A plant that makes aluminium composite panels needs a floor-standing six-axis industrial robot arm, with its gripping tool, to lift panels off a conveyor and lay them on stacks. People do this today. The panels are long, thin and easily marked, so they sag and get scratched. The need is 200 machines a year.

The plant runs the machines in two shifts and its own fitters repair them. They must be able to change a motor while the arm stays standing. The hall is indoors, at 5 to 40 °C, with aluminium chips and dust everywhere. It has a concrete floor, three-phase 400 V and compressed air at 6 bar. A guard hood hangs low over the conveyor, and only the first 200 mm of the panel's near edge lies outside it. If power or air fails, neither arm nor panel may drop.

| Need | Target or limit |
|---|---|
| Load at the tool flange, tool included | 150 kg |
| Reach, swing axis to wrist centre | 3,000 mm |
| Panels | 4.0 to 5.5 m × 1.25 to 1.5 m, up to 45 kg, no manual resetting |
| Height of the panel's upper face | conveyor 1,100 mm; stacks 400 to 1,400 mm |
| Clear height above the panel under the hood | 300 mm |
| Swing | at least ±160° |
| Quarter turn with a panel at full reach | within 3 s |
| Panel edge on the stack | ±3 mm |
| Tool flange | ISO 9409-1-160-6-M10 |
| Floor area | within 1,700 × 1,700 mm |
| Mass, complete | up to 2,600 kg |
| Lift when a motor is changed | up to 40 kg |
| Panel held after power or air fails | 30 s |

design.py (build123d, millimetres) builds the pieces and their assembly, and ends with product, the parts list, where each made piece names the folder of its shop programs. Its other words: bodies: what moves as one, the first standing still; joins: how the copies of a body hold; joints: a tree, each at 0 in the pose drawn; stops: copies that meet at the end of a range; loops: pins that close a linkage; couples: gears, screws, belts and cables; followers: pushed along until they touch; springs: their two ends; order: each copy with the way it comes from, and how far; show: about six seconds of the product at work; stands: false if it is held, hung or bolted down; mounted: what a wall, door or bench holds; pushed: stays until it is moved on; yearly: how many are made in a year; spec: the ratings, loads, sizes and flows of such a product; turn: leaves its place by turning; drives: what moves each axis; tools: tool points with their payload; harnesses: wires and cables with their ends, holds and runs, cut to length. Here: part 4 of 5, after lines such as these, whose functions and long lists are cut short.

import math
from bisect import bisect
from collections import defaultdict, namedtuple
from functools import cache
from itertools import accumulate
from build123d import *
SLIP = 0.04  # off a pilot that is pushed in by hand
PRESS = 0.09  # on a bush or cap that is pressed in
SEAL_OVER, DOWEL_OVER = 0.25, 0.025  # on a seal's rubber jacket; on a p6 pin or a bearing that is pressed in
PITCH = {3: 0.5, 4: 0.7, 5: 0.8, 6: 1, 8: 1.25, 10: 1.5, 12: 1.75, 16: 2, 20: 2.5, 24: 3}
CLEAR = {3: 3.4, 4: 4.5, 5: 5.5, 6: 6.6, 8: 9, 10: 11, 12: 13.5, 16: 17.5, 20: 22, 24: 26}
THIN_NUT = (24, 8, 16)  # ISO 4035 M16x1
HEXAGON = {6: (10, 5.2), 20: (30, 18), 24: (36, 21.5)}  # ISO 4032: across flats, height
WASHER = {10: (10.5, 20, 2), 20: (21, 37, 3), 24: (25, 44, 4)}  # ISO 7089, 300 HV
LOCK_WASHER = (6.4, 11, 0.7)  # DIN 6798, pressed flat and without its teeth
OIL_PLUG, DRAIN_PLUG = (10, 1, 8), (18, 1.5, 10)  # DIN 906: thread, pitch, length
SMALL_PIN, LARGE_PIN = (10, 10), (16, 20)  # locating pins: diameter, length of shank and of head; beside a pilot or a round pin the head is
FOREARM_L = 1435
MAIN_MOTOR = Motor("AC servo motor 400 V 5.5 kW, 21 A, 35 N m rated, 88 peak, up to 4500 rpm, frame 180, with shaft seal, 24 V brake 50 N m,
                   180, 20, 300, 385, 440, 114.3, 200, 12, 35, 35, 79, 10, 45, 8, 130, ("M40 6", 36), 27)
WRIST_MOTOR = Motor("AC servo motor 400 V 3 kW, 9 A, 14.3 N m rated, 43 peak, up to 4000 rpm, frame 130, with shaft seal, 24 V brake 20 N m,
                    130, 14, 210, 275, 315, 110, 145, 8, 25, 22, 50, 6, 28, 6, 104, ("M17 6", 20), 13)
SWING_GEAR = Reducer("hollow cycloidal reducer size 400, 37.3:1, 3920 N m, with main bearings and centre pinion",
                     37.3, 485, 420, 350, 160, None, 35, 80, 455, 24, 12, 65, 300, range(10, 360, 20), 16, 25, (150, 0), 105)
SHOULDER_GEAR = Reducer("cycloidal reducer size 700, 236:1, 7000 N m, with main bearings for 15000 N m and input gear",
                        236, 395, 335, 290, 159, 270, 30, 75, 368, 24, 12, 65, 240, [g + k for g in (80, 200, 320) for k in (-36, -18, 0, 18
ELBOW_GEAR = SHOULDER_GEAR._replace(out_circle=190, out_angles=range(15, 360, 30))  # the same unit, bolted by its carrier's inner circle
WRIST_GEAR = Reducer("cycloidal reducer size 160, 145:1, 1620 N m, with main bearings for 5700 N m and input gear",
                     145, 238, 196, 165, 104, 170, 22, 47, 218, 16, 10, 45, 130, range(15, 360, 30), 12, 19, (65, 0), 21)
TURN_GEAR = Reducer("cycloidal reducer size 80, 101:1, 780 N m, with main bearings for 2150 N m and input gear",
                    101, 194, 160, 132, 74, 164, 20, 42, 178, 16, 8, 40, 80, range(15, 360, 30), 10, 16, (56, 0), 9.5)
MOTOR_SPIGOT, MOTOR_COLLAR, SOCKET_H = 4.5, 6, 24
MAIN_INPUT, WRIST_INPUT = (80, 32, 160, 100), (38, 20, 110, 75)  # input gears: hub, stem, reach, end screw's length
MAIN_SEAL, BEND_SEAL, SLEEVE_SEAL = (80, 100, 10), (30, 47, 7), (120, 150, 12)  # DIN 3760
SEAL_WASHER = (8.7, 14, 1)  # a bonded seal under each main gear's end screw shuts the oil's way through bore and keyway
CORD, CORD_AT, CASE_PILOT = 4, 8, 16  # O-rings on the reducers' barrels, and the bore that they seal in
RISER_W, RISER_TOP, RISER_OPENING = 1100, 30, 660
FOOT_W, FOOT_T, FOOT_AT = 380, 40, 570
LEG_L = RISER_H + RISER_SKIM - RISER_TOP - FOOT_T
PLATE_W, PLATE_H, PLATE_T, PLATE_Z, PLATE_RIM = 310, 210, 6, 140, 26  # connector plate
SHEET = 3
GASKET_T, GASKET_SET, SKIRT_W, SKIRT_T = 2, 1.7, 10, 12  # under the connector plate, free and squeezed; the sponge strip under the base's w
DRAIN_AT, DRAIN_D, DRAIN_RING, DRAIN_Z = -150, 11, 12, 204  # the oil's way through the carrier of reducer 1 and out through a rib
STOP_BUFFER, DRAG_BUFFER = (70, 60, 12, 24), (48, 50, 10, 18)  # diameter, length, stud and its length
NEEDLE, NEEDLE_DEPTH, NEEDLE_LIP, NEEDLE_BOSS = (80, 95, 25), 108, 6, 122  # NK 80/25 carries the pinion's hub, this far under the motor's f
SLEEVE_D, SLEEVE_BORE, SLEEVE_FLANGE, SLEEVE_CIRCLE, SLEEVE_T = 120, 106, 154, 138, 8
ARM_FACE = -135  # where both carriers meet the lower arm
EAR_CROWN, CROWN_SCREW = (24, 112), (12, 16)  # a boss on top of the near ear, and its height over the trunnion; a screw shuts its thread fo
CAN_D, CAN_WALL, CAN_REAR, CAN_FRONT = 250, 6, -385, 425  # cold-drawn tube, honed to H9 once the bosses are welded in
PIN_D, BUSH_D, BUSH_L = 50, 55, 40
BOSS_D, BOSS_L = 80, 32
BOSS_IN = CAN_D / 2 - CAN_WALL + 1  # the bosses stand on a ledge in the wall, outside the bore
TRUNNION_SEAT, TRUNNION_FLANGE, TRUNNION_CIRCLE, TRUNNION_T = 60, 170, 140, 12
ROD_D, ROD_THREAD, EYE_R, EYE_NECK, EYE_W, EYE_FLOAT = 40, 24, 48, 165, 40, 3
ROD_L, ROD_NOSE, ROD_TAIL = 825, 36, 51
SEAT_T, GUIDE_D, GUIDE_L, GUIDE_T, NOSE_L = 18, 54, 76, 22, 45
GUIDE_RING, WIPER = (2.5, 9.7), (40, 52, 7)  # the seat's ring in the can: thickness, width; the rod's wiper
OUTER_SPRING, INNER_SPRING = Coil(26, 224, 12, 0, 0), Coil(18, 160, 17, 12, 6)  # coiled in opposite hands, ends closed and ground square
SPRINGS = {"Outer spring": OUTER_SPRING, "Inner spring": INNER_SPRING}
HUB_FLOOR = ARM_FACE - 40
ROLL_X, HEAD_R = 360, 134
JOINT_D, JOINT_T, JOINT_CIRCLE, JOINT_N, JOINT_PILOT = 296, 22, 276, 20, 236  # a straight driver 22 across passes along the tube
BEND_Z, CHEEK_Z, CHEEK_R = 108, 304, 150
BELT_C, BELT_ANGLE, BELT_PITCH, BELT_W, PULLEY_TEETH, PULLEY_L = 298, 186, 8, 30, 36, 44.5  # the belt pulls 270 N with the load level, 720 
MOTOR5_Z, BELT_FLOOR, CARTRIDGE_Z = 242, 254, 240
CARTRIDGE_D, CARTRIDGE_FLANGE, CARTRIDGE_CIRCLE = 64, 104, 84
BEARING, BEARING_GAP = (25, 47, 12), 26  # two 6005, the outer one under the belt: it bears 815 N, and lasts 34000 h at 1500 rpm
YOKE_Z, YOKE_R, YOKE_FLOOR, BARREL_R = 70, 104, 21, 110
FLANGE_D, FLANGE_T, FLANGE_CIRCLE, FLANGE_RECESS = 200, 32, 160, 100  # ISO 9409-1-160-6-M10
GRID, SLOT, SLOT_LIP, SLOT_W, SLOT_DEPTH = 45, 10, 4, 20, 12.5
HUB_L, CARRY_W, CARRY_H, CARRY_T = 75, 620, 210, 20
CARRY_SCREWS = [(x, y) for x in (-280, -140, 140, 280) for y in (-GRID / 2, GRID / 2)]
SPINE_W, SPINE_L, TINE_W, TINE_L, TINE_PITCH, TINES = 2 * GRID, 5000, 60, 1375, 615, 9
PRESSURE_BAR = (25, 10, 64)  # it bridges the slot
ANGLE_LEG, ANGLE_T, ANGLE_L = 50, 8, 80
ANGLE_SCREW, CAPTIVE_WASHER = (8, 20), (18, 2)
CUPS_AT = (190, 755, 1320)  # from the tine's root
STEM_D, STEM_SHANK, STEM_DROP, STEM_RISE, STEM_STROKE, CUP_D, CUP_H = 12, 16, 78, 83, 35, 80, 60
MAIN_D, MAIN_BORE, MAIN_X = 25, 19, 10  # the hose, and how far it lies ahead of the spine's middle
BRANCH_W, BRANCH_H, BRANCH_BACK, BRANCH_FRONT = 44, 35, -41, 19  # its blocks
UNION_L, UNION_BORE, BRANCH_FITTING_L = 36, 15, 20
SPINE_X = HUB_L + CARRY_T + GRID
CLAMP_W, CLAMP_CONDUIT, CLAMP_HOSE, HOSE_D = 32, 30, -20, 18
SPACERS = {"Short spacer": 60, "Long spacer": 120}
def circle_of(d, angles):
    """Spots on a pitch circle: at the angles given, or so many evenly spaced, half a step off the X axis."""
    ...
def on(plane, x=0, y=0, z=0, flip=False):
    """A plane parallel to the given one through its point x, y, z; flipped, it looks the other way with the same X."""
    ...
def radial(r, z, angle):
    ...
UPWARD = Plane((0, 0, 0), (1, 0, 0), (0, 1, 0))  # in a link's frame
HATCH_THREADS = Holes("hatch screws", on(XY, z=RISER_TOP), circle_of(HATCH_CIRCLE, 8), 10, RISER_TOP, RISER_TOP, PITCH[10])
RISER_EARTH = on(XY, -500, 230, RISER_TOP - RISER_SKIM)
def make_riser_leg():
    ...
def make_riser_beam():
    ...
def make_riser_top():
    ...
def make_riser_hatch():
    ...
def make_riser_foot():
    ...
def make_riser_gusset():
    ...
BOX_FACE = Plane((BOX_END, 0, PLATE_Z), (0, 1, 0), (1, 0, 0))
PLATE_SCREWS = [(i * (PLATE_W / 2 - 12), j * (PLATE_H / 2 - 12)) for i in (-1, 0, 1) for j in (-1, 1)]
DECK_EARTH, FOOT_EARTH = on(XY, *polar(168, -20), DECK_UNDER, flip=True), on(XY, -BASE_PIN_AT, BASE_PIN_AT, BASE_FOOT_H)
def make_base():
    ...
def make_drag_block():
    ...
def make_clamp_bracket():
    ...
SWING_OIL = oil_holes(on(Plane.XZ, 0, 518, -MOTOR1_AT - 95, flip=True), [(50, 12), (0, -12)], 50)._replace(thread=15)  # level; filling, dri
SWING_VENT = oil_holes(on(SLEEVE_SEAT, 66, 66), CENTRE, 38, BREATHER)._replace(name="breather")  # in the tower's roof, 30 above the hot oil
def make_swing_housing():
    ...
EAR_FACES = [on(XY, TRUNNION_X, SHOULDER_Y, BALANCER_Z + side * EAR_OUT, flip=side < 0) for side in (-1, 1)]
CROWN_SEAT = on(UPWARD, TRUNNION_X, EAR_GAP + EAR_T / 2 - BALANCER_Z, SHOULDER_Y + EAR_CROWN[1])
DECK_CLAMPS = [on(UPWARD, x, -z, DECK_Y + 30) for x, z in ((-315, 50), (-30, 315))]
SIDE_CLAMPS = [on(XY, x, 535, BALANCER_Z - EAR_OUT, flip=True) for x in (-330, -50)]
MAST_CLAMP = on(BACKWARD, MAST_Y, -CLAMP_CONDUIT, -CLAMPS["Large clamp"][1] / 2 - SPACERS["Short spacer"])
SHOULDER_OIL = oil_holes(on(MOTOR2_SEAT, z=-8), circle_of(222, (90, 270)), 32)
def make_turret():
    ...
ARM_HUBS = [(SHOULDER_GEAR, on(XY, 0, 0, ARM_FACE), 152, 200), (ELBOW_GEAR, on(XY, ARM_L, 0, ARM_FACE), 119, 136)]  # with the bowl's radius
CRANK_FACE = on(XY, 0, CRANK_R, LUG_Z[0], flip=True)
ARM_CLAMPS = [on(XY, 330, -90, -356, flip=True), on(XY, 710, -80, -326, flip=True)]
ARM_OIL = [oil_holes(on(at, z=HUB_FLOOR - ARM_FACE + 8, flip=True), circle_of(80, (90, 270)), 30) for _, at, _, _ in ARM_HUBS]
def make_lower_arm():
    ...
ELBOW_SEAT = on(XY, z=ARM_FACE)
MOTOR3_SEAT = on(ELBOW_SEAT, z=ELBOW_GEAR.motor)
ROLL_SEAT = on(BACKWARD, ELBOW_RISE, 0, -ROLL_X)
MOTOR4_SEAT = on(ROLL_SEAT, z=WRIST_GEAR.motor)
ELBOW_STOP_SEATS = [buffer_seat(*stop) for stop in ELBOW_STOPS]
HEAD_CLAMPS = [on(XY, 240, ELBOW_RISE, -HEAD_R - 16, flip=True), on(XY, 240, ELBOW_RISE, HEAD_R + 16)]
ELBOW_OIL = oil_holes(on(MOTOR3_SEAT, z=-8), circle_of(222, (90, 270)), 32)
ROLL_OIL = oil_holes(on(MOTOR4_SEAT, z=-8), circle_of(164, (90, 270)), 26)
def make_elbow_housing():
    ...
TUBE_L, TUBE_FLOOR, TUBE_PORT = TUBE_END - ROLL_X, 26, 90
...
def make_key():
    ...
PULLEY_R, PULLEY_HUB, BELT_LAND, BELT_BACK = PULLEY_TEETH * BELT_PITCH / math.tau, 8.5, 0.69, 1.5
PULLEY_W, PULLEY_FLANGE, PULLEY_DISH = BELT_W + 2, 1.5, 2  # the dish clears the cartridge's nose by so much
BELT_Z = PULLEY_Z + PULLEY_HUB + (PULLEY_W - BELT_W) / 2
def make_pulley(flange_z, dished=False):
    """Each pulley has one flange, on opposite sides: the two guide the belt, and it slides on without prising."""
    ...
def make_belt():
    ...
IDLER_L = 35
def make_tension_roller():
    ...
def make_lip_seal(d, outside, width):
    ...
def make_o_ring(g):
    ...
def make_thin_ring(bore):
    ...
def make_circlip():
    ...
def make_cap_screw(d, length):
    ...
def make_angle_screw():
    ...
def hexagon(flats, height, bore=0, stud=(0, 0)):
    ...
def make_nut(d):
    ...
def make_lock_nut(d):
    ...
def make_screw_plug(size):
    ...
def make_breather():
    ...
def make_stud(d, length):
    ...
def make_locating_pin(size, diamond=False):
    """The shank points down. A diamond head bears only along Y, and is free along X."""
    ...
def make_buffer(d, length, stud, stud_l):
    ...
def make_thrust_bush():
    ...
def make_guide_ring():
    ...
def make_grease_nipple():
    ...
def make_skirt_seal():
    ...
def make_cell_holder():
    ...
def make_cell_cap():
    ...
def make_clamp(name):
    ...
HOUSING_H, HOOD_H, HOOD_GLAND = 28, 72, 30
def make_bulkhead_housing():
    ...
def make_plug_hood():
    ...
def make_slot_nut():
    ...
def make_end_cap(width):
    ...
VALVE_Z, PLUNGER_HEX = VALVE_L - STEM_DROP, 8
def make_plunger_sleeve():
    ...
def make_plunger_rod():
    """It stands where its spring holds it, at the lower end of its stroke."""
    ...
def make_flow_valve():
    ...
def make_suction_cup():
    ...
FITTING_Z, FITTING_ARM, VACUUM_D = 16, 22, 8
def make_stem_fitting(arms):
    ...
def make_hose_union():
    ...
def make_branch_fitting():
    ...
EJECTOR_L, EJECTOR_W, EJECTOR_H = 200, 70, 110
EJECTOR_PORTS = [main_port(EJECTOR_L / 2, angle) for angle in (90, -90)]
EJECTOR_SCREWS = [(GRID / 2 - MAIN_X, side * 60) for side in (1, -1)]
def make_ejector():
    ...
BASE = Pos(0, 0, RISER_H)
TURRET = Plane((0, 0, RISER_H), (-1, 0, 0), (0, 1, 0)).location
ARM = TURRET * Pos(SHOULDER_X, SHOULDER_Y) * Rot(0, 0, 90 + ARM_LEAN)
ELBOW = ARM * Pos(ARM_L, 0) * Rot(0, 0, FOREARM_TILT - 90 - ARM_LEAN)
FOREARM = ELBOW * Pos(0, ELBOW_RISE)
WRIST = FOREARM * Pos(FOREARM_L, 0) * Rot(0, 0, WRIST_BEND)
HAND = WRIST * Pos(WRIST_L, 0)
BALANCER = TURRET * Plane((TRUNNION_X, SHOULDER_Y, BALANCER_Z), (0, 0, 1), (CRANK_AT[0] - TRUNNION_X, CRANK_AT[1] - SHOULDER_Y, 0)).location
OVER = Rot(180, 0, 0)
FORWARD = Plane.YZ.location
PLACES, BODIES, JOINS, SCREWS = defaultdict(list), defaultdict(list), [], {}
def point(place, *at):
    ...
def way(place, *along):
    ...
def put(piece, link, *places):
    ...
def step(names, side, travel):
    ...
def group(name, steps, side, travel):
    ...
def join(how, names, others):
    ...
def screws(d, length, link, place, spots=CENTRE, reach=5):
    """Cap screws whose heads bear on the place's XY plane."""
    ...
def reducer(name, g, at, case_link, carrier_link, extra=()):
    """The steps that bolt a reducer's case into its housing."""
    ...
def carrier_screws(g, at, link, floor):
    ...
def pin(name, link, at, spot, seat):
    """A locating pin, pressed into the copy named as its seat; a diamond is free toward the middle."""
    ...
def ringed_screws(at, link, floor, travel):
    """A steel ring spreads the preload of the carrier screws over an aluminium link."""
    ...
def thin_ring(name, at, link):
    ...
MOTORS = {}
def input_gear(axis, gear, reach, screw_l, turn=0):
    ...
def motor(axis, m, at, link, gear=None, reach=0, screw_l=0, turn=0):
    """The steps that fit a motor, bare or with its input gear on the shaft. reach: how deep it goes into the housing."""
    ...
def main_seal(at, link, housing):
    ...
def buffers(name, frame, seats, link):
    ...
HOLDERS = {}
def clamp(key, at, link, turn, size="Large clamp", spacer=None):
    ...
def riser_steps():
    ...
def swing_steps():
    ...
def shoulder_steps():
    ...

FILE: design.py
def balancer_steps():
    ahead, behind = way(BALANCER), way(BALANCER * OVER)
    can = put("Balancer can", "balancer", BALANCER)
    nose = join("weld", put("Balancer nose", "balancer", BALANCER), can)
    steps, bushes = [{"put": can}], []
    for at in [BALANCER * radial(BOSS_IN, 0, a).location for a in (0, 180)]:
        hub = join("weld", put("Trunnion boss", "balancer", at), can)
        steps.append(step(hub, way(at), 20))
        bushes.append(step(join("press", put("Trunnion bush", "balancer", at * Pos(0, 0, BOSS_L)), hub), way(at), BOSS_L + 5))
    seat, eye_at = BALANCER * Pos(0, 0, SPRING_REAR), BALANCER * Plane((0, 0, EYE_Z), (0, 0, 1), (1, 0, 0)).location
    eye, guide_at, mandrel_at = put("Rod eye", "rod", eye_at), BALANCER * Pos(0, 0, CAN_FRONT + NOSE_L), seat * Pos(0, 0, INNER_SPRING.rear)
    rod = [{"put": put("Balancer rod", "rod", seat * Pos(0, 0, ROD_L))}, step(put("Spring seat", "rod", seat), behind, 70), step(put("Lock nut M24", "rod", seat * Pos(0, 0, -SEAT_T) * OVER), behind, 40),
           step(join("snap", put("Guide ring", "rod", seat * Pos(0, 0, RING_GROOVE_Z)), ["Spring seat-1"]), behind, 20),
           step(put("Spring mandrel", "rod", mandrel_at), ahead, ROD_L + ROD_NOSE), screws(5, 12, "rod", mandrel_at * on(MANDREL_HOLES[0].at, z=-MANDREL_SINK).location, MANDREL_SCREWS)]
    guide, nipple_at = put("Rod guide", "balancer", guide_at), guide_at * GUIDE_HOLES[1].at.location
    steps += [step(nose, ahead, 20), *bushes, step(guide, ahead, GUIDE_L + 5), screws(5, 25, "balancer", guide_at * Pos(0, 0, GUIDE_T - GUIDE_SINK), GUIDE_SCREWS),
              step(join("press", put("Rod wiper", "balancer", guide_at * Pos(0, 0, WIPER_Z + WIPER[2]) * OVER), guide), ahead, 15), step(put("Grease nipple", "balancer", nipple_at), way(nipple_at), 10),
              *[step(put(name, "balancer", seat * Pos(0, 0, coil.rear)), behind, 820) for name, coil in SPRINGS.items()], *group("rod", rod, behind, 1030),  # a press holds the springs until the eye is on
              step(eye, ahead, ROD_NOSE + 5), step(join("press", put("Pivot bush", "rod", eye_at * Pos(0, 0, -BUSH_L / 2)), eye), way(eye_at), 50),
              step(put("Balancer cap", "balancer", BALANCER), behind, 30), *[screws(6, 16, "balancer", BALANCER * at.location) for at in CAP_SCREWS],
              step(put("Breather", "balancer", BALANCER * CAP_VENT.at.location), behind, 15)]
    steps = group("balancer", steps, behind, 950)
    for at in [TURRET * face.location for face in EAR_FACES]:
        steps += [step(put("Trunnion pin", "turret", at), way(at), 80), screws(10, 30, "turret", at * Pos(0, 0, TRUNNION_T), TRUNNION_HOLES[0].spots)]
    lug = ARM * CRANK_FACE.location
    return [*steps, step(put("Crank pin", "lower arm", lug * OVER), way(lug), 100), screws(16, 110, "lower arm", lug * Pos(0, 0, CRANK_OUT))]


def elbow_steps():
    seat, motor_at = ELBOW * ELBOW_SEAT.location, ELBOW * MOTOR3_SEAT.location * Rot(0, 0, 90)
    steps = [{"put": put("Elbow housing", "elbow", ELBOW)}, *reducer("Arm reducer", ELBOW_GEAR, seat, "elbow", "lower arm"), main_seal(motor_at, "elbow", "Elbow housing-1"),
             *motor(3, MAIN_MOTOR, motor_at, "elbow", "Arm reducer input gear", *MAIN_INPUT[2:]), *reducer("Wrist reducer", WRIST_GEAR, ELBOW * ROLL_SEAT.location, "elbow", "forearm"),
             *motor(4, WRIST_MOTOR, ELBOW * MOTOR4_SEAT.location * Rot(0, 0, -90), "elbow", "Wrist reducer input gear", *WRIST_INPUT[2:]), *buffers("Stop buffer", ELBOW, ELBOW_STOP_SEATS, "elbow")]
    PLACES["Arm reducer carrier"][1] = hub = ARM * ARM_HUBS[1][1].location
    return [*group("elbow", steps, way(ARM), 140), carrier_screws(ELBOW_GEAR, hub, "lower arm", ARM_FACE - HUB_FLOOR), *[plugs(ARM, holes, "lower arm") for holes in ARM_OIL]]


def plugs(frame, holes, link, name="Oil plug"):
    at = frame * holes.at.location
    return step(put(name, link, *[at * Pos(x, y, -1) for x, y in holes.spots]), way(at), 15)


def pulley(name, at, link):
    return [step(put(name, link, at), way(at), PULLEY_L + 5), step(put("End washer", link, at * Pos(0, 0, PULLEY_L)), way(at), 10), screws(6, 16, link, at * Pos(0, 0, PULLEY_L + 3))]


def wrist_steps():
    far, near, ahead = way(FOREARM), way(FOREARM * OVER), way(FOREARM, 1, 0, 0)
    axle, motor_at = FOREARM * Pos(FOREARM_L, 0), FOREARM * MOTOR5_SEAT.location
    cartridge, shaft = put("Bearing cartridge", "forearm", axle * Pos(0, 0, CARTRIDGE_Z)), put("Wrist reducer input shaft", "bend input", axle)
    bearing = lambda at: step(put("Bearing outer ring", "forearm", at) + join("press", put("Bearing inner ring", "bend input", at), shaft), far, 75)
    inner = axle * Pos(0, 0, BEARINGS_Z)
    spindle = [{"put": shaft}, bearing(inner), step(put("Bearing spacer", "bend input", inner * Pos(0, 0, BEARING[2])), far, 60), bearing(inner * Pos(0, 0, BEARING[2] + BEARING_GAP)),
               step(cartridge, far, 85), step(join("snap", put("Circlip", "forearm", axle * Pos(0, 0, CARTRIDGE_Z + CLIP_Z)), cartridge), near, 60),
               step(join("press", put("Bend seal", "forearm", axle * Pos(0, 0, CARTRIDGE_Z - CARTRIDGE_IN + 1)), cartridge), near, 60), step(put("Key", "bend input", axle * BEND_KEY), far, 25)]
    roller_at, cover_at = FOREARM * IDLER_SEAT.location, FOREARM * Pos(0, 0, CHEEK_Z)
    arm = [{"put": put("Wrist arm", "forearm", FOREARM)}, *reducer("Wrist reducer", WRIST_GEAR, FOREARM * BEND_SEAT.location, "forearm", "wrist"),
           thin_ring("Cartridge", axle * Pos(0, 0, CARTRIDGE_Z), "forearm"), *group("input shaft", spindle, far, 130), screws(6, 16, "forearm", axle * Pos(0, 0, CARTRIDGE_Z + CARTRIDGE_T - 4), CARTRIDGE_HOLES[0].spots), *[plugs(FOREARM, hole, "forearm") for hole in BEND_OIL],
           *motor(5, WRIST_MOTOR, motor_at, "forearm", reach=WRIST_MOTOR.length + 80), *pulley("Belt pulley", axle * Pos(0, 0, PULLEY_Z), "bend input"),
           step(put("Timing belt", "forearm", axle * Rot(0, 0, BELT_ANGLE) * Pos(BELT_C / 2, 0, BELT_Z)), far, 60), *pulley("Motor pulley", motor_at * Pos(0, 0, -MOTOR_COLLAR) * OVER, "rotor 5"),
           step(put("Tension roller", "forearm", roller_at * Rot(0, 0, BELT_ANGLE) * Pos(-IDLER_THROW, 0)), far, 60), screws(8, 50, "forearm", roller_at * Pos(0, 0, IDLER_L)),
           step(put("Belt cover", "forearm", cover_at), far, 10), screws(6, 12, "forearm", cover_at * Pos(0, 0, SHEET), BELT_COVER_SCREWS)]
    PLACES["Wrist reducer carrier"][1] = yoke = WRIST * YOKE_SEAT.location
    roll_at, turn_at, tube_at = ELBOW * ROLL_SEAT.location, WRIST * TURN_SEAT.location, FOREARM * Pos(ROLL_X, 0) * FORWARD
    joint_screws = [tube_at * Pos(x, y, TUBE_L - JOINT_T) * OVER for x, y in circle_of(JOINT_CIRCLE, JOINT_N)]
    tube = [{"put": put("Forearm", "forearm", tube_at)}, *[pin("Diamond pin 10", "forearm", at, spot, "Forearm-1") for at, spot in ((roll_at, WRIST_GEAR.pin), (tube_at * Pos(0, 0, TUBE_L), JOINT_PIN[0]))]]
    housing = [{"put": put("Wrist housing", "wrist", WRIST)}, pin("Diamond pin 10", "wrist", yoke, WRIST_GEAR.pin, "Wrist housing-1")]
    flange = [{"put": put("Tool flange", "hand", turn_at * OVER)}, pin("Diamond pin 10", "hand", turn_at, TURN_GEAR.pin, "Tool flange-1")]
    return [*group("forearm", tube, ahead, 20), *ringed_screws(roll_at, "forearm", TUBE_FLOOR, TUBE_L), *group("wrist arm", arm, ahead, 20),
            *[s for at in joint_screws for s in (step(put("Washer M10", "forearm", at), way(at), 10), screws(10, 45, "forearm", at * Pos(0, 0, WASHER[10][2])))],
            *group("wrist housing", housing, near, 20), *ringed_screws(yoke, "wrist", YOKE_FLOOR, 100),
            *motor(6, WRIST_MOTOR, WRIST * MOTOR6_SEAT.location * Rot(0, 0, 90), "wrist", reach=WRIST_MOTOR.shaft_l),  # in service it comes out with its gear, the wrist bent square
            *input_gear(6, "Turn reducer input gear", *WRIST_INPUT[2:]), *reducer("Turn reducer", TURN_GEAR, turn_at, "wrist", "hand"),
            *group("tool flange", flange, way(WRIST, 1, 0, 0), 20), carrier_screws(TURN_GEAR, turn_at, "hand", FLANGE_T - FLANGE_DEPTH)]


TINES_AT = [(k - TINES // 2) * TINE_PITCH for k in range(TINES)]
TINE_X = SPINE_X - GRID + TINE_ROOT
ON_TOP = lambda x, y, z: HAND * on(UPWARD, x, -z, y).location
BRANCHES = [ON_TOP(SPINE_X + MAIN_X, GRID, z) for z in TINES_AT]
EJECTOR = ON_TOP(SPINE_X + MAIN_X, GRID, -TINE_PITCH / 2)
SPINE_CLAMP = ON_TOP(SPINE_X - GRID / 2, GRID, 70)  # it takes the pull of the loop round axis 6 off the ejector's plug and fitting
ANGLES = [HAND * Plane((SPINE_X, -GRID, z + side * TINE_W / 2), (0, 0, side), (side, 0, 0)).location for z in TINES_AT for side in [-1 if z > 0 else 1]]
STEMS = [[ON_TOP(TINE_X + x, -GRID - TINE_W, z) for x in CUPS_AT] for z in TINES_AT]


def angle_steps(places):
    legs = [[at * leg.at.location * Pos(*spot, CAPTIVE_WASHER[1]) for at in places for spot in leg.spots] for leg in ANGLE_HOLES]
    return [step(put("Tine angle", "hand", *places), way(places[0], 0, 1, 0), 20), *[step(put("Angle screw", "hand", *heads), way(heads[0]), ANGLE_SCREW[1] + 5) for heads in legs]]


def fitting_step(name, hole, places):
    out = [15 * v for v in way(places[0] * hole.at.location)]
    return {"put": put(name, "hand", *[at * hole.at.location for at in places]), "path": [out, way(places[0], 200, 0, 100)]}


def gripper_steps():
    ahead, up, down, far = way(HAND, 1, 0, 0), way(HAND, 0, 1, 0), way(HAND, 0, -1, 0), way(HAND)
    hub_at, plate_at = HAND * FORWARD, HAND * Pos(HUB_L, 0) * FORWARD * Rot(0, 0, -90)
    spine = put("Spine", "hand", HAND * Pos(SPINE_X, 0, -SPINE_L / 2))
    under = [ON_TOP(TINE_X + x, -GRID, z) * OVER for z in TINES_AT for x in TINE_SCREWS]
    above = [at * Pos(*BRANCH_SCREW.spots[0]) for at in BRANCHES] + [EJECTOR * Pos(*spot) for spot in EJECTOR_SCREWS]
    in_spine, in_tines = ([at * leg.at.location * Pos(*spot, -ANGLE_T) for at in ANGLES for spot in leg.spots] for leg in ANGLE_HOLES)
    nuts = [at * Rot(0, 0, 90) for at in (*under, *in_spine, *above, SPINE_CLAMP)] + [plate_at * Pos(x, y, CARRY_T) * OVER for x, y in CARRY_SCREWS]
    comb = [{"put": spine}, step(put("Slot nut", "hand", *nuts), far, SPINE_L)]
    for at in (HAND * Pos(SPINE_X, 0, SPINE_L / 2), HAND * Pos(SPINE_X, 0, -SPINE_L / 2) * OVER):
        comb.append(step(join("press", put("Spine cap", "hand", at), spine), way(at), 15))
    roots = [HAND * Plane((TINE_X, -GRID - TINE_W / 2, z), (0, 0, -1), (1, 0, 0)).location for z in TINES_AT]
    tines, stems = put("Tine", "hand", *roots), [at for row in STEMS for at in row]
    bars = [at * Pos(0, TINE_SINK - (TINE_W - PRESSURE_BAR[1]) / 2, GRID - TINE_ROOT) for at in roots]
    comb += [step(tines, down, 20), step(put("Pressure bar", "hand", *bars) + put("Slot nut", "hand", *in_tines), way(HAND, -1, 0, 0), SPINE_W),
             screws(8, 35, "hand", ON_TOP(TINE_X, -GRID - TINE_W + TINE_SINK, 0) * OVER, [(x, z) for z in TINES_AT for x in TINE_SCREWS]),
             *angle_steps(ANGLES[:TINES // 2]), *angle_steps(ANGLES[TINES // 2 + 1:]),
             step(join("press", put("Tine cap", "hand", *[at * Pos(0, 0, TINE_L) for at in roots]), tines), ahead, 15),
             step(join("press", put("Tine cap", "hand", *[at * OVER for at in roots]), tines), way(HAND, -1, 0, 0), 15),
             step(put("Plunger sleeve", "hand", *stems) + put("Plunger rod", "hand", *stems), down, STEM_RISE + 5), step(put("Plunger nut", "hand", *[at * Pos(0, 0, TINE_W) for at in stems]), up, 25),
             step(put("Flow valve", "hand", *[at * Pos(0, 0, VALVE_Z) for at in stems]), down, 15), step(put("Suction cup", "hand", *[at * Pos(0, 0, -STEM_DROP) for at in stems]), down, 15),
             step(put("Stem tee", "hand", *[at * Pos(0, 0, STEM_RISE) for row in STEMS for at in row[:-1]]) + put("Stem elbow", "hand", *[row[-1] * Pos(0, 0, STEM_RISE) for row in STEMS]), up, 10),
             step(put("Branch block", "hand", *BRANCHES[1:-1]) + put("End block", "hand", BRANCHES[0], BRANCHES[-1] * Pos(0, 0, BRANCH_H) * OVER) + put("Vacuum ejector", "hand", EJECTOR), up, 10),
             step([screws(8, 45, "hand", at * Pos(0, 0, BRANCH_H))["put"][0] for at in above], up, EJECTOR_H + 15),
             fitting_step("Branch fitting", BRANCH_OUTLET, BRANCHES), *clamp("spine", SPINE_CLAMP, "hand", 90, "Tool clamp", "Short spacer"),
             step(put("Carrier plate", "hand", plate_at), way(plate_at * OVER), 15), screws(8, 30, "hand", plate_at * OVER, CARRY_SCREWS)]
    return [pin("Diamond pin 10", "hand", hub_at, TOOL_PIN[0], "Tool flange-1"), step(put("Gripper hub", "hand", hub_at), ahead, 20), pin("Diamond pin 10", "hand", hub_at * Pos(0, 0, HUB_L), TOOL_PIN[0], "Gripper hub-1"),
            *group("comb", comb, ahead, 20), screws(10, 100, "hand", hub_at * Pos(0, 0, HUB_L + CARRY_T - 11), TOOL_SCREWS, SPINE_W + 15),
            *angle_steps([ANGLES[TINES // 2]]),  # the middle angle and unions stand before tool screws, and go on after them
            fitting_step("Hose union", BRANCH_PORTS[0], BRANCHES[:-1]), fitting_step("Hose union", BRANCH_PORTS[1], BRANCHES[1:]), *[fitting_step("Hose union", hole, [EJECTOR]) for hole in EJECTOR_PORTS]]


def dress_steps():
    deck, side, arm, head = ([frame * at.location for at in seats] for frame, seats in ((TURRET, DECK_CLAMPS), (TURRET, SIDE_CLAMPS), (ARM, ARM_CLAMPS), (ELBOW, HEAD_CLAMPS)))
    return [plugs(BASE, SWING_OIL, "turret"), step(put("Breather", "turret", BASE * SWING_VENT.at.location), [0, 0, 1], 15), screws(*CROWN_SCREW, "turret", TURRET * CROWN_SEAT.location),
            plugs(TURRET, SHOULDER_OIL, "turret"), plugs(ELBOW, ELBOW_OIL, "elbow"), plugs(ELBOW, ROLL_OIL, "elbow"), plugs(WRIST, TURN_OIL, "wrist"),
            *clamp("mast", TURRET * MAST_CLAMP.location, "turret", 0, spacer="Short spacer"), *clamp("deck", deck[0], "turret", 0, spacer="Long spacer"), *clamp("motors", deck[1], "turret", 180, "Small clamp", "Long spacer"),
            *clamp("ear", side[0], "turret", 0), *clamp("side", side[1], "turret", 0), *clamp("low", arm[0], "lower arm", 0), *clamp("high", arm[1], "lower arm", 0),
            *clamp("head", head[0], "elbow", 55), *clamp("top", head[1], "elbow", 0, "Small clamp"),
            *clamp("root", FOREARM * ROOT_CLAMP.location, "forearm", 0, "Small clamp", "Long spacer"), *clamp("barrel", WRIST * BARREL_CLAMP.location, "wrist", 0, "Small clamp")]


PLATE = BASE * on(BOX_FACE, z=GASKET_SET).location
CELL = PLATE * Pos(CELL_AT, 0, PLATE_T + HOLDER_NECK - CELL_L)
EARTH = PLATE * Pos(*EARTH_AT) * OVER  # the ring terminal lies under the washer; its thickness is left out
EARTH_SCREWS = {"deck": BASE * DECK_EARTH.location, "foot": BASE * FOOT_EARTH.location, "riser": Pos(0, 0, FOOT_T + LEG_L) * RISER_EARTH.location}
BOARD = PLATE * Pos(BOARD_AT, 0, -STANDOFF_L) * Rot(0, 180, 0)


def connector_steps():
    out, sockets = way(PLATE), [PLATE * Pos(x, 0, PLATE_T) for x in SOCKETS_AT]
    steps = [{"put": put("Connector plate", "frame", PLATE)}, step(put("Bulkhead housing", "frame", *sockets), out, 20), screws(4, 10, "frame", PLATE * Pos(0, 0, PLATE_T + 5), SOCKET_SCREWS),
             screws(6, 16, "frame", PLATE * Pos(*EARTH_AT, PLATE_T)), step(put("Lock washer M6", "frame", EARTH), way(EARTH), 15), step(put("Nut M6", "frame", EARTH * Pos(0, 0, LOCK_WASHER[2])), way(EARTH), 15),
             step(put("Standoff", "frame", *[PLATE * Pos(*at) * OVER for at in BOARD_POSTS]), way(BOARD), 10),
             step(put("Encoder board", "frame", BOARD), way(BOARD), 10), screws(3, 8, "frame", BOARD * Pos(0, 0, BOARD_T), BOARD_HOLES),
             step(put("Cell holder", "frame", PLATE * Pos(CELL_AT, 0, PLATE_T)), out, CELL_L), screws(4, 10, "frame", PLATE * Pos(0, 0, PLATE_T + HOLDER_T), HOLDER_SCREWS)]
    hatch_at = Pos(0, 0, FOOT_T + LEG_L) * OVER
    earths = [s for at in EARTH_SCREWS.values() for s in (step(put("Lock washer M6", "frame", at), way(at), 10), screws(6, 12, "frame", at * Pos(0, 0, LOCK_WASHER[2])))]
    return [*earths, {"put": put("Riser hatch", "frame", hatch_at), "path": [[0, 0, -LEG_L / 2], [0, -RISER_W, 0]]}, screws(10, 16, "frame", hatch_at * Pos(0, 0, SHEET), HATCH_THREADS.spots),
            step(put("Plate gasket", "frame", BASE * BOX_FACE.location), out, 10), *group("connector plate", steps, out, 60), screws(6, 16, "frame", PLATE * Pos(0, 0, PLATE_T), PLATE_SCREWS),
            step(put("Backup cell", "frame", CELL), out, CELL_L + 5), step(put("Cell cap", "frame", CELL * Pos(0, 0, CELL_L)), out, 15), step(put("Plug hood", "frame", *[at * Pos(0, 0, HOUSING_H) for at in sockets]), out, 20)]


ORDER = [*riser_steps(), *swing_steps(), *shoulder_steps(), *balancer_steps(), *elbow_steps(), *wrist_steps(), *dress_steps(), *gripper_steps(), *connector_steps()]

# ---- Electrics. The cabinet, with six drives, the 24 V supply and the two-channel stop circuit, stands outside the fence; both are left out.
# Rails: 3 x 400 V from drives 1 to 6 on X1, rated 21 A for motors 1 to 3 (53 A for seconds) and 9 A for motors 4 to 6 (27 A).
#   The drives are fused in the cabinet, and close the brakes at rest. The cores bear the rated currents without end; they are single and fine-stranded, to twist.
#   They lie in a closed PUR sleeve from X1 to the mast, and from there in conduit, which branches inside the clamps and ends in the adapter of each motor's plug.
#   Each motor has its own earth core, on the leading contact of its socket. The two leading contacts of X1 earth the base and the connector plate, and a lead bonds
#   the riser to the base; each ring terminal has a screw of its own, and lies on bare metal under a serrated washer.
#   24 V brake outputs of the drives on X1, 1.2 A and 0.8 A each; a stop button or the gate removes the torque and lets the brakes close.
#   5 V, 0.6 A from the cabinet on X2, through fuse F1 of the encoder board to J1 to J6.
#   3.6 V, 8.5 Ah from the cell on J8, 3.4 V behind its diode, keep the turn counts for three years switched off, at 0.05 mA an encoder. It is changed from outside, with the 5 V on.
#   24 V, 0.4 A on X2 for the ejector: two outputs for its suction and blow-off valves, two inputs from its vacuum switches.
# Motor k and its brake hang on X1, pins 6k - 5 to 6k; its encoder hangs on Jk, whose data pair goes on through J7 and X2 to drive k.
#   The encoder also reports the thermal protector in the winding, and the drive trips on it.
#   Each screen is clamped all round in the shell of its M12 plug. At the base its drain goes by pin 1 of Jk to the board's screen plane, which six plated holes
#   and brass standoffs bond to the earthed plate; the screen of the cable from J7 carries it on to X2. The screens are kept apart from the encoders' 0 V.
CONTACT_AMPS = (40, 16)
SIGNAL_CABLE = {"kind": "7x0.25 screened robot cable, three twisted pairs and drain", "d": 6.1}
UNDER_AXIS = [300, -10, 590], [110, 0, 545]  # the cables dip towards the riser's opening, and rise into the clamp on axis 1
POWER_PINS = {"M40 6": ("U", "V", "W", "PE", "+", "-"), "M17 6": ("1", "2", "6", "PE", "4", "5")}  # servo power sockets, 5 + PE: U, V, W, earth, brake, its return


def port(copy, place, by, **more):
    return {"on": copy, "by": by, "at": point(place), "out": way(place), **more}


def ring_end(copy, place, *out):
    return {"on": copy, "by": "ring M6", "at": point(place), "out": way(place, *out), "row": way(place)}


def holds(y, *keys):
    return {key: {"by": HOLDERS[key][0], "at": point(HOLDERS[key][1], 0, y, 0), "along": way(HOLDERS[key][1], 1, 0, 0)} for key in keys}


def arm_harness():
    ends = {f"X{k}": port("Connector plate-1", PLATE * Pos(x, 0, PLATE_T - 12) * OVER, "heavy-duty", drawn=f"Bulkhead housing-{k}", amps=CONTACT_AMPS[k - 1], keyed="coding pins") for k, x in enumerate(SOCKETS_AT, 1)}
    ends |= {f"J{k}": {"board": "Encoder board-1", "ref": f"J{k}", "keyed": "numbered sleeves"} for k in range(1, 9)}
    ends["cell"] = port("Cell holder-1", CELL * Pos(0, 0, -5) * OVER, "solder", pitch=10, row=way(CELL, 0, 1, 0))
    ends |= {"earth": ring_end("Connector plate-1", EARTH, 0, -1, 0), "chassis": ring_end("Base-1", EARTH_SCREWS["deck"], 1, 0, 0)}
    ends["tool"] = port("Vacuum ejector-1", EJECTOR * Pos(-18, 0) * radial(EJECTOR_L / 2, 52, -90).location, "M12 8")
    tool = [("+24V", "brown", 0.4), ("0V", "blue", 0.4), ("suck", "black", 0.15), ("blow", "white", 0.15), ("held 1", "grey", 0.01), ("held 2", "pink", 0.01), ("SCREEN", "clear", 0)]
    cables = [{**SIGNAL_CABLE, "from": "X2", "to": "tool", "cores": [[net, str(20 + k), str(k), colour, amps] for k, (net, colour, amps) in enumerate(tool, 1)]}]
    colour_of = lambda net: {"+5V_IN": "red", "GND": "black", "SCREEN": "clear"}.get(net, "blue" if "+" in net else "violet")
    cables += [{"kind": "18x0.25 screened cable, eight twisted pairs and two drains", "d": 8.5, "from": "X2", "to": "J7",
                "cores": [[net, str(k), str(k), colour_of(net), 0.3 if net in ("+5V_IN", "GND") else 0.01] for k, net in enumerate(FEEDBACK_PINS, 1)]}]
    wires = [["PE", "X1.PE", "chassis.1", "10 mm2 green-yellow"], ["PE", "X1.PE2", "earth.1", "6 mm2 green-yellow"],
             ["CELL", "cell.1", "J8.1", "AWG22 red", 0.0003], ["GND", "cell.2", "J8.2", "AWG22 black", 0.0003]]
    for axis, (m, at, parts) in MOTORS.items():
        size, amps, brake = (6, 21, 1.2) if m is MAIN_MOTOR else (2.5, 9, 0.8)
        power = [("U", size, "brown", amps), ("V", size, "black", amps), ("W", size, "grey", amps), ("PE", size, "green-yellow", 0), ("brake", 0.75, "red", brake), ("brake return", 0.75, "blue", brake)]
        feedback = zip(ENCODER_PINS, "8123456", ("clear", "red", "black", "blue", "violet", "brown", "white"), (0, 0.1, 0.1, 0.01, 0.01, 0.00005, 0.00005))
        for name, part, mouth, plug in zip("ME", parts[1:], socket_mouths(m), (m.plug[0], "M12 8")):
            ends[f"{name}{axis}"] = port(part, at * mouth.location, plug, keyed="numbered sleeves")
        wires += [[f"{net} {axis}", f"X1.{6 * axis - 5 + k}", f"M{axis}.{POWER_PINS[m.plug[0]][k]}", f"{mm2} mm2 PTFE flex 600 V {colour}", load] for k, (net, mm2, colour, load) in enumerate(power)]
        cables += [{**SIGNAL_CABLE, "from": f"J{axis}", "to": f"E{axis}", "cores": [[net.format(axis), str(k), pin, colour, load] for k, (net, pin, colour, load) in enumerate(feedback, 1)]}]
    sleeved = lambda *via: {"via": list(via), "cover": "sleeve"}
    conduit = lambda bore, *via: {"via": list(via), "cover": f"conduit {bore}"}
    return {"name": "Arm", "after": "@comb", "ends": ends, "holds": holds(CLAMP_CONDUIT, *HOLDERS), "cables": cables, "wires": wires,
            "runs": [["X1", 200, "earth"], ["X1", 450, [400, -95, 680], "chassis"], sleeved("X1", 720, *UNDER_AXIS, "base"), ["X2", 680, *UNDER_AXIS, "base"],
                     *[[f"J{axis}", 700 - 4 * axis, [300, 50, 600 - 6 * axis], [110, 25, 545], "base"] for axis in MOTORS],
                     ["X2", 330, [470, -55, 650], [415, -5, 690], [470, 55, 720], "J7"], {"via": ["cell", 120, "J8"], "cover": "twisted"},
                     sleeved("base", 692, "mast"),  # both clamps stand on axis 1, so it hangs clear of the sleeve and twists 280 degrees a metre; its thickest cables, 6 across, bear 330
                     conduit(34, "mast", 650, [14, 2, 1460], [116, 8, 1522], [198, 14, 1412], [208, 18, 1268], "deck"),
                     conduit(23, "deck", 785, [445, 110, 1200], [415, 290, 1195], [180, 345, 1184], "motors"),
                     conduit(12, "motors", 605, [-170, 330, 1220], [-300, 250, 1360], "M1"), ["motors", 625, [-150, 335, 1240], [-240, 260, 1440], "E1"],
                     conduit(12, "motors", 405, [-160, 420, 1250], "M2"), ["motors", 500, [-170, 460, 1240], "E2"],
                     conduit(34, "deck", 860, [480, 0, 1130], [575, -180, 1050], [520, -390, 1030], "ear", 283, "side", 1095, [-180, -458, 1050], [-430, -440, 1190], [-560, -410, 1450], "low", 384, "high",
                             1420, [-260, -370, 2300], [-380, -400, 2430], [-560, -350, 2290], [-600, -230, 2400], [-420, -200, 2560], "head"),
                     conduit(12, "head", 1010, [-120, -100, 2850], [-60, 250, 2800], [-85, 460, 2640], "M3"), ["head", 1170, [-110, -100, 2840], [-50, 270, 2780], [-90, 520, 2530], "E3"],
                     conduit(10, "head", 790, [-100, -100, 2830], [-30, 150, 2830], [-20, 240, 2750], "M4"), ["head", 710, [-80, -100, 2820], [10, 110, 2810], [20, 180, 2740], "E4"],
                     conduit(23, "head", 780, [-140, -120, 2870], [-80, 60, 2880], [-150, 176, 2770], "top", 1968, [-430, 340, 2610], [-570, 90, 2440], [-710, -210, 2640], [-820, -170, 3003], "root"),
                     conduit(10, "root", 275, "M5"), ["root", 300, "E5"],
                     conduit(23, "root", 1140, [-1220, -150, 3003], [-1420, -250, 2763], [-1580, -170, 2983], "barrel"),
                     conduit(10, "barrel", 705, [-1840, -120, 3163], [-1720, -250, 3033], [-1550, -230, 2923], "M6"), ["barrel", 695, [-1830, -110, 3153], [-1700, -230, 3013], [-1510, -190, 2903], "E6"],
                     conduit(12, "barrel", 1300, [-1850, 110, 3253], [-1880, 460, 3263], [-1970, 390, 3213], "spine", 252, "tool")]}


MAIN_HOSE, TINE_HOSE = {"kind": f"orange PU suction hose, {MAIN_BORE} bore", "d": MAIN_D}, {"kind": "orange PU hose", "d": VACUUM_D}


def vacuum_hoses():
    mouths = lambda name, length: [(f"{name}-{k}", at * Pos(0, 0, length)) for k, at in enumerate(PLACES[name], 1)]
    unions, branches = sorted(mouths("Hose union", UNION_L), key=lambda mouth: mouth[1].position.Y), mouths("Branch fitting", BRANCH_FITTING_L)
    hoses = [(f"main{k}", MAIN_HOSE, a, b, round((b[1].position - a[1].position).length + 0.6)) for k, (a, b) in enumerate(zip(unions[::2], unions[1::2]), 1)]
    for k, row in enumerate(STEMS):
        fittings = [f"Stem tee-{2 * k + 1}", f"Stem tee-{2 * k + 2}", f"Stem elbow-{k + 1}"]
        arm = lambda j, angle: (fittings[j], row[j] * radial(FITTING_ARM, STEM_RISE + FITTING_Z, angle).location)
        hoses.append((f"cup{3 * k + 1}", TINE_HOSE, branches[k], arm(0, 180), 120))
        hoses += [(f"cup{3 * k + j + 2}", TINE_HOSE, arm(j, 0), arm(j + 1, 180), CUPS_AT[j + 1] - CUPS_AT[j] - 2 * FITTING_ARM + 6) for j in range(2)]
    return {"name": "Vacuum hoses", "ends": {name + side: port(*end, "fitting") for name, _, *ends, _ in hoses for side, end in zip("ab", ends)},
            "runs": [[name + "a", length, name + "b"] for name, *_, length in hoses], "cables": [{**kind, "from": name + "a", "to": name + "b"} for name, kind, *_ in hoses]}


def air_hose():
    # It rises from a mains outlet that is fixed in the floor, and trails to the turret with slack for the whole swing.
    return {"name": "Air hose", "holds": holds(CLAMP_HOSE, "side", "low", "high", "head", "top", "root", "barrel", "spine"),
            "ends": {"mains": {"by": "open", "at": [580, -920, 0], "out": [0, 0, 1]}, "tool": port("Vacuum ejector-1", EJECTOR * Pos(-12, 0) * radial(EJECTOR_L / 2, 85, -90).location, "fitting")},
            "cables": [{"kind": "white braided air hose, 12 bore", "d": HOSE_D, "from": "mains", "to": "tool"}],
            "runs": [["mains", 2550, [590, -960, 250], [560, -1180, 230], [380, -1180, 40], [200, -950, 300], [270, -700, 930], [200, -490, 1070], "side",
                      1010, [-170, -470, 1100], [-390, -460, 1230], [-510, -430, 1460], "low", 384, "high",
                      1650, [-220, -380, 2350], [-300, -430, 2530], [-440, -450, 2400], [-600, -400, 2280], [-650, -260, 2430], [-460, -220, 2600], "head", 870, [-200, -140, 2900], [-140, 20, 2960], [-130, 176, 2780], "top",
                      1908, [-430, 300, 2600], [-560, 80, 2470], [-680, -210, 2670], [-790, -150, 3023], "root", 1180, [-1230, -110, 3043], [-1420, -250, 2813], [-1560, -130, 3023], "barrel",
                      1260, [-1840, 190, 3273], [-1910, 500, 3293], [-2030, 380, 3243], "spine", 282, "tool"]]}


def riser_bond():
    return {"name": "Riser bond", "after": "@comb", "wires": [["PE", "base.1", "riser.1", "10 mm2 green-yellow"]],
            "ends": {"base": ring_end("Base-1", EARTH_SCREWS["foot"], -1, 0, 0), "riser": ring_end("Riser top-1", EARTH_SCREWS["riser"], 0, 1, 0)},
            "runs": [["base", 275, [-520, 445, 580], [-525, 340, 535], "riser"]]}

def cabinet_cable(k, kind, d, length, floor, out, *points):
    gland = PLATE * Pos(SOCKETS_AT[k - 1], 0, PLATE_T + HOUSING_H + HOOD_H + HOOD_GLAND)
    return {"name": f"Cabinet cable X{k}", "runs": [["plug", length, *points, "cabinet"]], "cables": [{"kind": kind, "d": d, "from": "plug", "to": "cabinet"}],
            "ends": {"plug": port(f"Bulkhead housing-{k}", gland, "heavy-duty", drawn=f"Plug hood-{k}", amps=CONTACT_AMPS[k - 1], keyed="coding pins"), "cabinet": {"by": "open", "at": floor, "out": out}}}


HARNESSES = [arm_harness(), riser_bond(), air_hose(), vacuum_hoses(),
             cabinet_cable(1, "ready-made screened motor cable", 28, 1080, [480, 260, 15], [1, 0, 0], [805, -40, 530], [780, 130, 300], [700, 240, 70]),
             cabinet_cable(2, "ready-made screened data cable", 14, 1030, [960, 520, 8], [0, -1, 0], [810, 50, 620], [870, 170, 330])]


def placed(name, piece):
    return [place * piece for place in PLACES[name]]


def cap_screws(d, length):
    return placed(f"Screw M{d}x{length}", make_cap_screw(d, length))


if __name__ == "__main__":
    assembly = Compound(children=[
        *placed("Riser foot", make_riser_foot()),  # Riser foot
        *placed("Riser leg", make_riser_leg()),  # Riser leg
        *placed("Riser beam", make_riser_beam()),  # Riser beam
        *placed("Riser gusset", make_riser_gusset()),  # Riser gusset
        *placed("Riser top", make_riser_top()),  # Riser top
        *placed("Anchor stud", make_stud(20, 75)),  # Anchor stud
        *placed("Washer M20", plain_ring(*WASHER[20])),  # Washer M20
        *placed("Nut M20", make_nut(20)),  # Nut M20
        *placed("Round pin 16", make_locating_pin(LARGE_PIN)),  # Round pin 16
        *placed("Diamond pin 16", make_locating_pin(LARGE_PIN, True)),  # Diamond pin 16
        *placed("Diamond pin 10", make_locating_pin(SMALL_PIN, True)),  # Diamond pin 10
        *placed("Swing housing", make_swing_housing()),  # Swing housing
        *placed("Swing reducer centre pinion", make_centre_pinion()),  # Swing reducer centre pinion
        *placed("Swing reducer case", make_reducer_case(SWING_GEAR)),  # Swing reducer case
        *placed("Swing reducer carrier", make_reducer_carrier(SWING_GEAR, *SWING_BORE, holes=[SWING_OIL_WAY])),  # Swing reducer carrier
        *placed("Swing reducer O-ring", make_o_ring(SWING_GEAR)),  # Swing reducer O-ring
        *placed("Swing wheel", make_swing_wheel()),  # Swing wheel
        *placed("Input seal", make_lip_seal(*MAIN_SEAL)),  # Input seal
        *placed("Needle bearing", plain_ring(NEEDLE[0] + SLIP, NEEDLE[1] + DOWEL_OVER, NEEDLE[2])),  # Needle bearing
        *placed("Turret", make_turret()),  # Turret
        *placed("Base", make_base()),  # Base
        *placed("Sleeve seal", make_lip_seal(*SLEEVE_SEAL)),  # Sleeve seal
        *placed("Carrier O-ring", make_thin_ring(SLEEVE_SEAL[1])),  # Carrier O-ring
        *placed("Drain O-ring", make_thin_ring(DRAIN_RING)),  # Drain O-ring
        *placed("Drain plug", make_screw_plug(DRAIN_PLUG)),  # Drain plug
        *placed("Skirt seal", make_skirt_seal()),  # Skirt seal
        *placed("Drag block", make_drag_block()),  # Drag block
        *placed("Drag buffer", make_buffer(*DRAG_BUFFER)),  # Drag buffer
        *placed("Clamp bracket", make_clamp_bracket()),  # Clamp bracket
        *placed("Large clamp", make_clamp("Large clamp")),  # Large clamp
        *placed("Short spacer", make_spacer("Short spacer")),  # Short spacer
        *placed("Washer M24", plain_ring(*WASHER[24])),  # Washer M24
        *placed("Base bolt", hexagon(HEXAGON[24][0], 15, stud=(24, 90))),  # Base bolt
        *placed("Sleeve O-ring", make_thin_ring(SLEEVE_D)),  # Sleeve O-ring
        *placed("Cable sleeve", make_cable_sleeve()),  # Cable sleeve
        *placed("Main motor stator", make_motor_stator(MAIN_MOTOR)),  # Main motor stator
        *placed("Main motor brake", make_motor_brake(MAIN_MOTOR)),  # Main motor brake
        *placed("Main motor encoder", make_motor_encoder(MAIN_MOTOR)),  # Main motor encoder
        *placed("Main motor rotor", make_motor_rotor(MAIN_MOTOR)),  # Main motor rotor
        *placed("Swing pinion", make_swing_pinion()),  # Swing pinion
        *placed("Seal washer", plain_ring(*SEAL_WASHER)),  # Seal washer
        *placed("Arm reducer case", make_reducer_case(SHOULDER_GEAR)),  # Arm reducer case
        *placed("Arm reducer carrier", make_reducer_carrier(SHOULDER_GEAR, input_room(SHOULDER_GEAR, MAIN_INPUT), holes=[carrier_threads(ELBOW_GEAR)])),  # Arm reducer carrier
        *placed("Arm reducer O-ring", make_o_ring(SHOULDER_GEAR)),  # Arm reducer O-ring
        *placed("Arm reducer input gear", make_input_gear(MAIN_MOTOR, MAIN_INPUT)),  # Arm reducer input gear
        *placed("Stop buffer", make_buffer(*STOP_BUFFER)),  # Stop buffer
        *placed("Lower arm", make_lower_arm()),  # Lower arm
        *placed("Balancer can", make_balancer_can()),  # Balancer can
        *placed("Balancer nose", make_balancer_nose()),  # Balancer nose
        *placed("Trunnion boss", make_trunnion_boss()),  # Trunnion boss
        *placed("Trunnion bush", make_thrust_bush()),  # Trunnion bush
        *placed("Pivot bush", plain_ring(PIN_D, BUSH_D + PRESS, BUSH_L)),  # Pivot bush
        *placed("Rod eye", make_rod_eye()),  # Rod eye
        *placed("Balancer rod", make_balancer_rod()),  # Balancer rod
        *placed("Spring seat", make_spring_seat()),  # Spring seat
        *placed("Lock nut M24", make_lock_nut(24)),  # Lock nut M24
        *placed("Rod guide", make_rod_guide()),  # Rod guide
        *placed("Guide ring", make_guide_ring()),  # Guide ring
        *placed("Rod wiper", make_lip_seal(*WIPER)),  # Rod wiper
        *placed("Grease nipple", make_grease_nipple()),  # Grease nipple
        *placed("Spring mandrel", make_spring_mandrel()),  # Spring mandrel
        *placed("Outer spring", make_spring(OUTER_SPRING)),  # Outer spring
        *placed("Inner spring", make_spring(INNER_SPRING)),  # Inner spring
        *placed("Balancer cap", make_balancer_cap()),  # Balancer cap
        *placed("Trunnion pin", make_trunnion_pin()),  # Trunnion pin
        *placed("Crank pin", make_crank_pin()),  # Crank pin
        *placed("Elbow housing", make_elbow_housing()),  # Elbow housing
        *placed("Wrist reducer case", make_reducer_case(WRIST_GEAR)),  # Wrist reducer case
        *placed("Wrist reducer carrier", make_reducer_carrier(WRIST_GEAR, input_room(WRIST_GEAR, WRIST_INPUT))),  # Wrist reducer carrier
        *placed("Wrist reducer O-ring", make_o_ring(WRIST_GEAR)),  # Wrist reducer O-ring
        *placed("Wrist motor stator", make_motor_stator(WRIST_MOTOR)),  # Wrist motor stator
        *placed("Wrist motor brake", make_motor_brake(WRIST_MOTOR)),  # Wrist motor brake
        *placed("Wrist motor encoder", make_motor_encoder(WRIST_MOTOR)),  # Wrist motor encoder
        *placed("Wrist motor rotor", make_motor_rotor(WRIST_MOTOR)),  # Wrist motor rotor
        *placed("Wrist reducer input gear", make_input_gear(WRIST_MOTOR, WRIST_INPUT)),  # Wrist reducer input gear
        *placed("Motor O-ring", make_thin_ring(WRIST_MOTOR.pilot)),  # Motor O-ring
        *placed("Oil plug", make_screw_plug(OIL_PLUG)),  # Oil plug
        *placed("Breather", make_breather()),  # Breather
        *placed("Bearing cartridge", make_bearing_cartridge()),  # Bearing cartridge
        *placed("Wrist reducer input shaft", make_bend_input_gear()),  # Wrist reducer input shaft
        *placed("Bearing outer ring", plain_ring(32.1, *BEARING[1:])),  # Bearing outer ring
        *placed("Bearing inner ring", plain_ring(BEARING[0], 32, BEARING[2])),  # Bearing inner ring
        *placed("Bearing spacer", make_bearing_spacer()),  # Bearing spacer
        *placed("Circlip", make_circlip()),  # Circlip
        *placed("Bend seal", make_lip_seal(*BEND_SEAL)),  # Bend seal
        *placed("Key", make_key()),  # Key
        *placed("Wrist arm", make_wrist_arm()),  # Wrist arm
        *placed("Cartridge O-ring", make_thin_ring(CARTRIDGE_D)),  # Cartridge O-ring
        *placed("Belt pulley", make_pulley(PULLEY_HUB - PULLEY_FLANGE, dished=True)),  # Belt pulley
        *placed("Motor pulley", make_pulley(PULLEY_HUB + PULLEY_W)),  # Motor pulley
        *placed("End washer", plain_ring(CLEAR[6], 30, 3)),  # End washer
        *placed("Timing belt", make_belt()),  # Timing belt
        *placed("Tension roller", make_tension_roller()),  # Tension roller
        *placed("Belt cover", make_belt_cover()),  # Belt cover
        *placed("Forearm", make_forearm()),  # Forearm
        *placed("Clamp ring", make_clamp_ring()),  # Clamp ring
        *placed("Washer M10", plain_ring(*WASHER[10])),  # Washer M10
        *placed("Wrist housing", make_wrist_housing()),  # Wrist housing
        *placed("Turn reducer input gear", make_input_gear(WRIST_MOTOR, WRIST_INPUT)),  # Turn reducer input gear
        *placed("Turn reducer case", make_reducer_case(TURN_GEAR)),  # Turn reducer case
        *placed("Turn reducer carrier", make_reducer_carrier(TURN_GEAR, input_room(TURN_GEAR, WRIST_INPUT))),  # Turn reducer carrier
        *placed("Turn reducer O-ring", make_o_ring(TURN_GEAR)),  # Turn reducer O-ring
        *placed("Tool flange", make_tool_flange()),  # Tool flange
        *placed("Long spacer", make_spacer("Long spacer")),  # Long spacer
        *placed("Small clamp", make_clamp("Small clamp")),  # Small clamp
        *placed("Spine", make_spine()),  # Spine
        *placed("Slot nut", make_slot_nut()),  # Slot nut
        *placed("Spine cap", make_end_cap(SPINE_W)),  # Spine cap
        *placed("Tine", make_tine()),  # Tine
        *placed("Pressure bar", make_pressure_bar()),  # Pressure bar
        *placed("Tine angle", make_tine_angle()),  # Tine angle
        *placed("Angle screw", make_angle_screw()),  # Angle screw
        *placed("Tine cap", make_end_cap(TINE_W)),  # Tine cap
        *placed("Plunger sleeve", make_plunger_sleeve()),  # Plunger sleeve
        *placed("Plunger rod", make_plunger_rod()),  # Plunger rod
        *placed("Plunger nut", hexagon(*THIN_NUT)),  # Plunger nut
        *placed("Flow valve", make_flow_valve()),  # Flow valve
        *placed("Suction cup", make_suction_cup()),  # Suction cup
        *placed("Stem tee", make_stem_fitting(2)),  # Stem tee
        *placed("Stem elbow", make_stem_fitting(1)),  # Stem elbow
        *placed("Branch block", make_branch_block("Branch block")),  # Branch block
        *placed("End block", make_branch_block("End block")),  # End block
        *placed("Hose union", make_hose_union()),  # Hose union
        *placed("Branch fitting", make_branch_fitting()),  # Branch fitting
        *placed("Tool clamp", make_clamp("Tool clamp")),  # Tool clamp
        *placed("Vacuum ejector", make_ejector()),  # Vacuum ejector
        *placed("Gripper hub", make_gripper_hub()),  # Gripper hub
        *placed("Carrier plate", make_carrier_plate()),  # Carrier plate
        *placed("Connector plate", make_connector_plate()),  # Connector plate
        *placed("Bulkhead housing", make_bulkhead_housing()),  # Bulkhead housing
        *placed("Lock washer M6", plain_ring(*LOCK_WASHER)),  # Lock washer M6
        *placed("Nut M6", make_nut(6)),  # Nut M6
        *placed("Standoff", hexagon(5.5, STANDOFF_L, 3, (3, 6))),  # Standoff
        *placed("Encoder board", make_encoder_board()),  # Encoder board
        *placed("Plate gasket", make_plate_gasket()),  # Plate gasket
        *placed("Cell holder", make_cell_holder()),  # Cell holder
        *placed("Backup cell", make_stud(CELL_D, CELL_L)),  # Backup cell
        *placed("Cell cap", make_cell_cap()),  # Cell cap
        *placed("Riser hatch", make_riser_hatch()),  # Riser hatch
        *placed("Plug hood", make_plug_hood()),  # Plug hood
        *cap_screws(3, 8),  # Screw M3x8
        *cap_screws(4, 10),  # Screw M4x10
        *cap_screws(5, 12),  # Screw M5x12
        *cap_screws(5, 25),  # Screw M5x25
        *cap_screws(6, 12),  # Screw M6x12
        *cap_screws(6, 16),  # Screw M6x16
        *cap_screws(6, 20),  # Screw M6x20
        *cap_screws(6, 75),  # Screw M6x75
        *cap_screws(8, 20),  # Screw M8x20
        *cap_screws(8, 25),  # Screw M8x25
        *cap_screws(8, 30),  # Screw M8x30
        *cap_screws(8, 35),  # Screw M8x35
        *cap_screws(8, 40),  # Screw M8x40
        *cap_screws(8, 45),  # Screw M8x45
        *cap_screws(8, 50),  # Screw M8x50
        *cap_screws(8, 100),  # Screw M8x100
        *cap_screws(8, 120),  # Screw M8x120
        *cap_screws(10, 16),  # Screw M10x16
        *cap_screws(10, 30),  # Screw M10x30
        *cap_screws(10, 45),  # Screw M10x45
        *cap_screws(10, 70),  # Screw M10x70
        *cap_screws(10, 80),  # Screw M10x80
        *cap_screws(10, 100),  # Screw M10x100
        *cap_screws(10, 140),  # Screw M10x140
        *cap_screws(10, 190),  # Screw M10x190
        *cap_screws(10, 200),  # Screw M10x200
        *cap_screws(12, 16),  # Screw M12x16
        *cap_screws(12, 35),  # Screw M12x35
        *cap_screws(12, 45),  # Screw M12x45
        *cap_screws(12, 50),  # Screw M12x50
        *cap_screws(12, 65),  # Screw M12x65
        *cap_screws(16, 45),  # Screw M16x45
        *cap_screws(16, 55),  # Screw M16x55
        *cap_screws(16, 65),  # Screw M16x65
        *cap_screws(16, 110),  # Screw M16x110
    ])


def made(name, material, finish, **more):
    return {name: {"folder": name.lower().replace(" ", "_"), "material": material, "finish": finish, **more}}


def bought(name, what, material, finish, grams, *threads, **more):
    return {name: {"bought": what, "material": material, "finish": finish, "grams": grams, **({"threads": list(threads)} if threads else {}), **more}}


def thread(d, z0, z1, male=True, pitch=None):
    return {"male": male, "d": d, "pitch": pitch or PITCH[d], "from": [0, 0, z0], "to": [0, 0, z1]}


def threads_of(f):
    return [{"male": False, "d": f.d, "pitch": f.pitch, "from": point(f.at.location, x, y, 0), "to": point(f.at.location, x, y, -f.thread)} for x, y in f.spots]


def motor_pieces(size, m):
    return {**bought(f"{size} stator", m.name, "aluminium", BLACK, 560 * m.kg), **bought(f"{size} rotor", m.name, "steel", "steel", 280 * m.kg, *threads_of(shaft_end(m))),
            **bought(f"{size} brake", m.name, "steel", BLACK, 140 * m.kg), **bought(f"{size} encoder", m.name, "aluminium", BLACK, 20 * m.kg)}


def reducer_pieces(name, g, *more_threads):
    return {**bought(f"{name} case", g.name, "steel", RED, 420 * g.kg), **bought(f"{name} carrier", g.name, "steel", "steel", 540 * g.kg, *threads_of(carrier_threads(g)), *more_threads),
            **bought(f"{name} O-ring", f"O-ring {g.barrel - 7} x {CORD}, NBR 70", "rubber NBR", "black rubber", round(g.barrel / 20))}


RED, GREY, BLACK = "#b81e2c paint", "#383c3b paint", "#1e1e22 paint"
IRON, ALLOY, STEEL, TOUGH, ALUMINIUM = "ductile iron", "aluminium A356", "mild steel S235", "alloy steel 42CrMo4", "aluminium 6061-T6"
CONNECTOR = "heavy-duty connector size 24B, modular inserts, 500 V, contacts for 40 A and 16 A, bulkhead housing with locking levers and hood"
PLUNGER = f"spring plunger for suction cups, M16x1, stroke {STEM_STROKE}, internal spring 6 to 20 N, hollow rod G1/4 to G1/8"
PIECES = [
    *[made(f"Riser {part}", STEEL, GREY) for part in ("foot", "leg", "beam", "gusset", "top", "hatch")],
    made("Base", IRON, GREY), made("Swing housing", IRON, RED), made("Turret", IRON, RED), made("Lower arm", IRON, RED),
    *[made(name, ALLOY, RED) for name in ("Elbow housing", "Forearm", "Wrist arm", "Wrist housing")],
    made("Belt cover", STEEL, RED), made("Connector plate", STEEL, RED), made("Plate gasket", "rubber CR", "black rubber"), made("Encoder board", "FR4", "green"),
    made("Swing pinion", "case-hardening steel 16MnCr5", "steel"), made("Swing wheel", "case-hardening steel 16MnCr5", "steel"), made("Cable sleeve", ALUMINIUM, "aluminium"),
    made("Balancer can", STEEL, BLACK), made("Balancer nose", STEEL, BLACK), made("Trunnion boss", STEEL, BLACK), made("Balancer cap", ALUMINIUM, BLACK),
    made("Trunnion pin", TOUGH, RED), made("Crank pin", TOUGH, "zinc steel"), made("Rod guide", "phosphor bronze", "bronze"),
    made("Balancer rod", TOUGH, "chrome", threads=[thread(ROD_THREAD, ROD_RELIEF[1], ROD_NOSE), thread(ROD_THREAD, -ROD_L - ROD_RELIEF[1], -ROD_L - ROD_TAIL)]),
    made("Spring seat", "steel C45", "blackened steel"), made("Rod eye", "steel C45", BLACK, threads=threads_of(EYE_THREAD)),
    *[made(name, "spring steel", "blackened steel") for name in SPRINGS], made("Spring mandrel", "acetal (POM)", "black plastic"),
    *[made(name, "steel C45", "blackened steel") for name in ("Bearing cartridge", "Bearing spacer")], made("Tool flange", TOUGH, "nickel"),
    made("Drag block", "steel C45", "blackened steel"), made("Clamp ring", "structural steel S355", "blackened steel"), *[made(name, STEEL, "zinc steel") for name in ("Clamp bracket", "Pressure bar")],
    *[made(name, STEEL, RED) for name in SPACERS],
    *[made(name, ALUMINIUM, "aluminium") for name in ("Gripper hub", "Carrier plate", "Tine angle", *BLOCK_HOLES)], *[made(name, "aluminium 6063-T6", "aluminium") for name in ("Spine", "Tine")],
    motor_pieces("Main motor", MAIN_MOTOR), motor_pieces("Wrist motor", WRIST_MOTOR),
    reducer_pieces("Swing reducer", SWING_GEAR), reducer_pieces("Arm reducer", SHOULDER_GEAR, *threads_of(carrier_threads(ELBOW_GEAR))),
    reducer_pieces("Wrist reducer", WRIST_GEAR), reducer_pieces("Turn reducer", TURN_GEAR),
    bought("Swing reducer centre pinion", SWING_GEAR.name, "steel", "steel", 3600, *threads_of(WHEEL_THREADS)),
    bought("Arm reducer input gear", SHOULDER_GEAR.name, "steel", "steel", 3000),
    bought("Wrist reducer input gear", WRIST_GEAR.name, "steel", "steel", 470), bought("Turn reducer input gear", TURN_GEAR.name, "steel", "steel", 470),
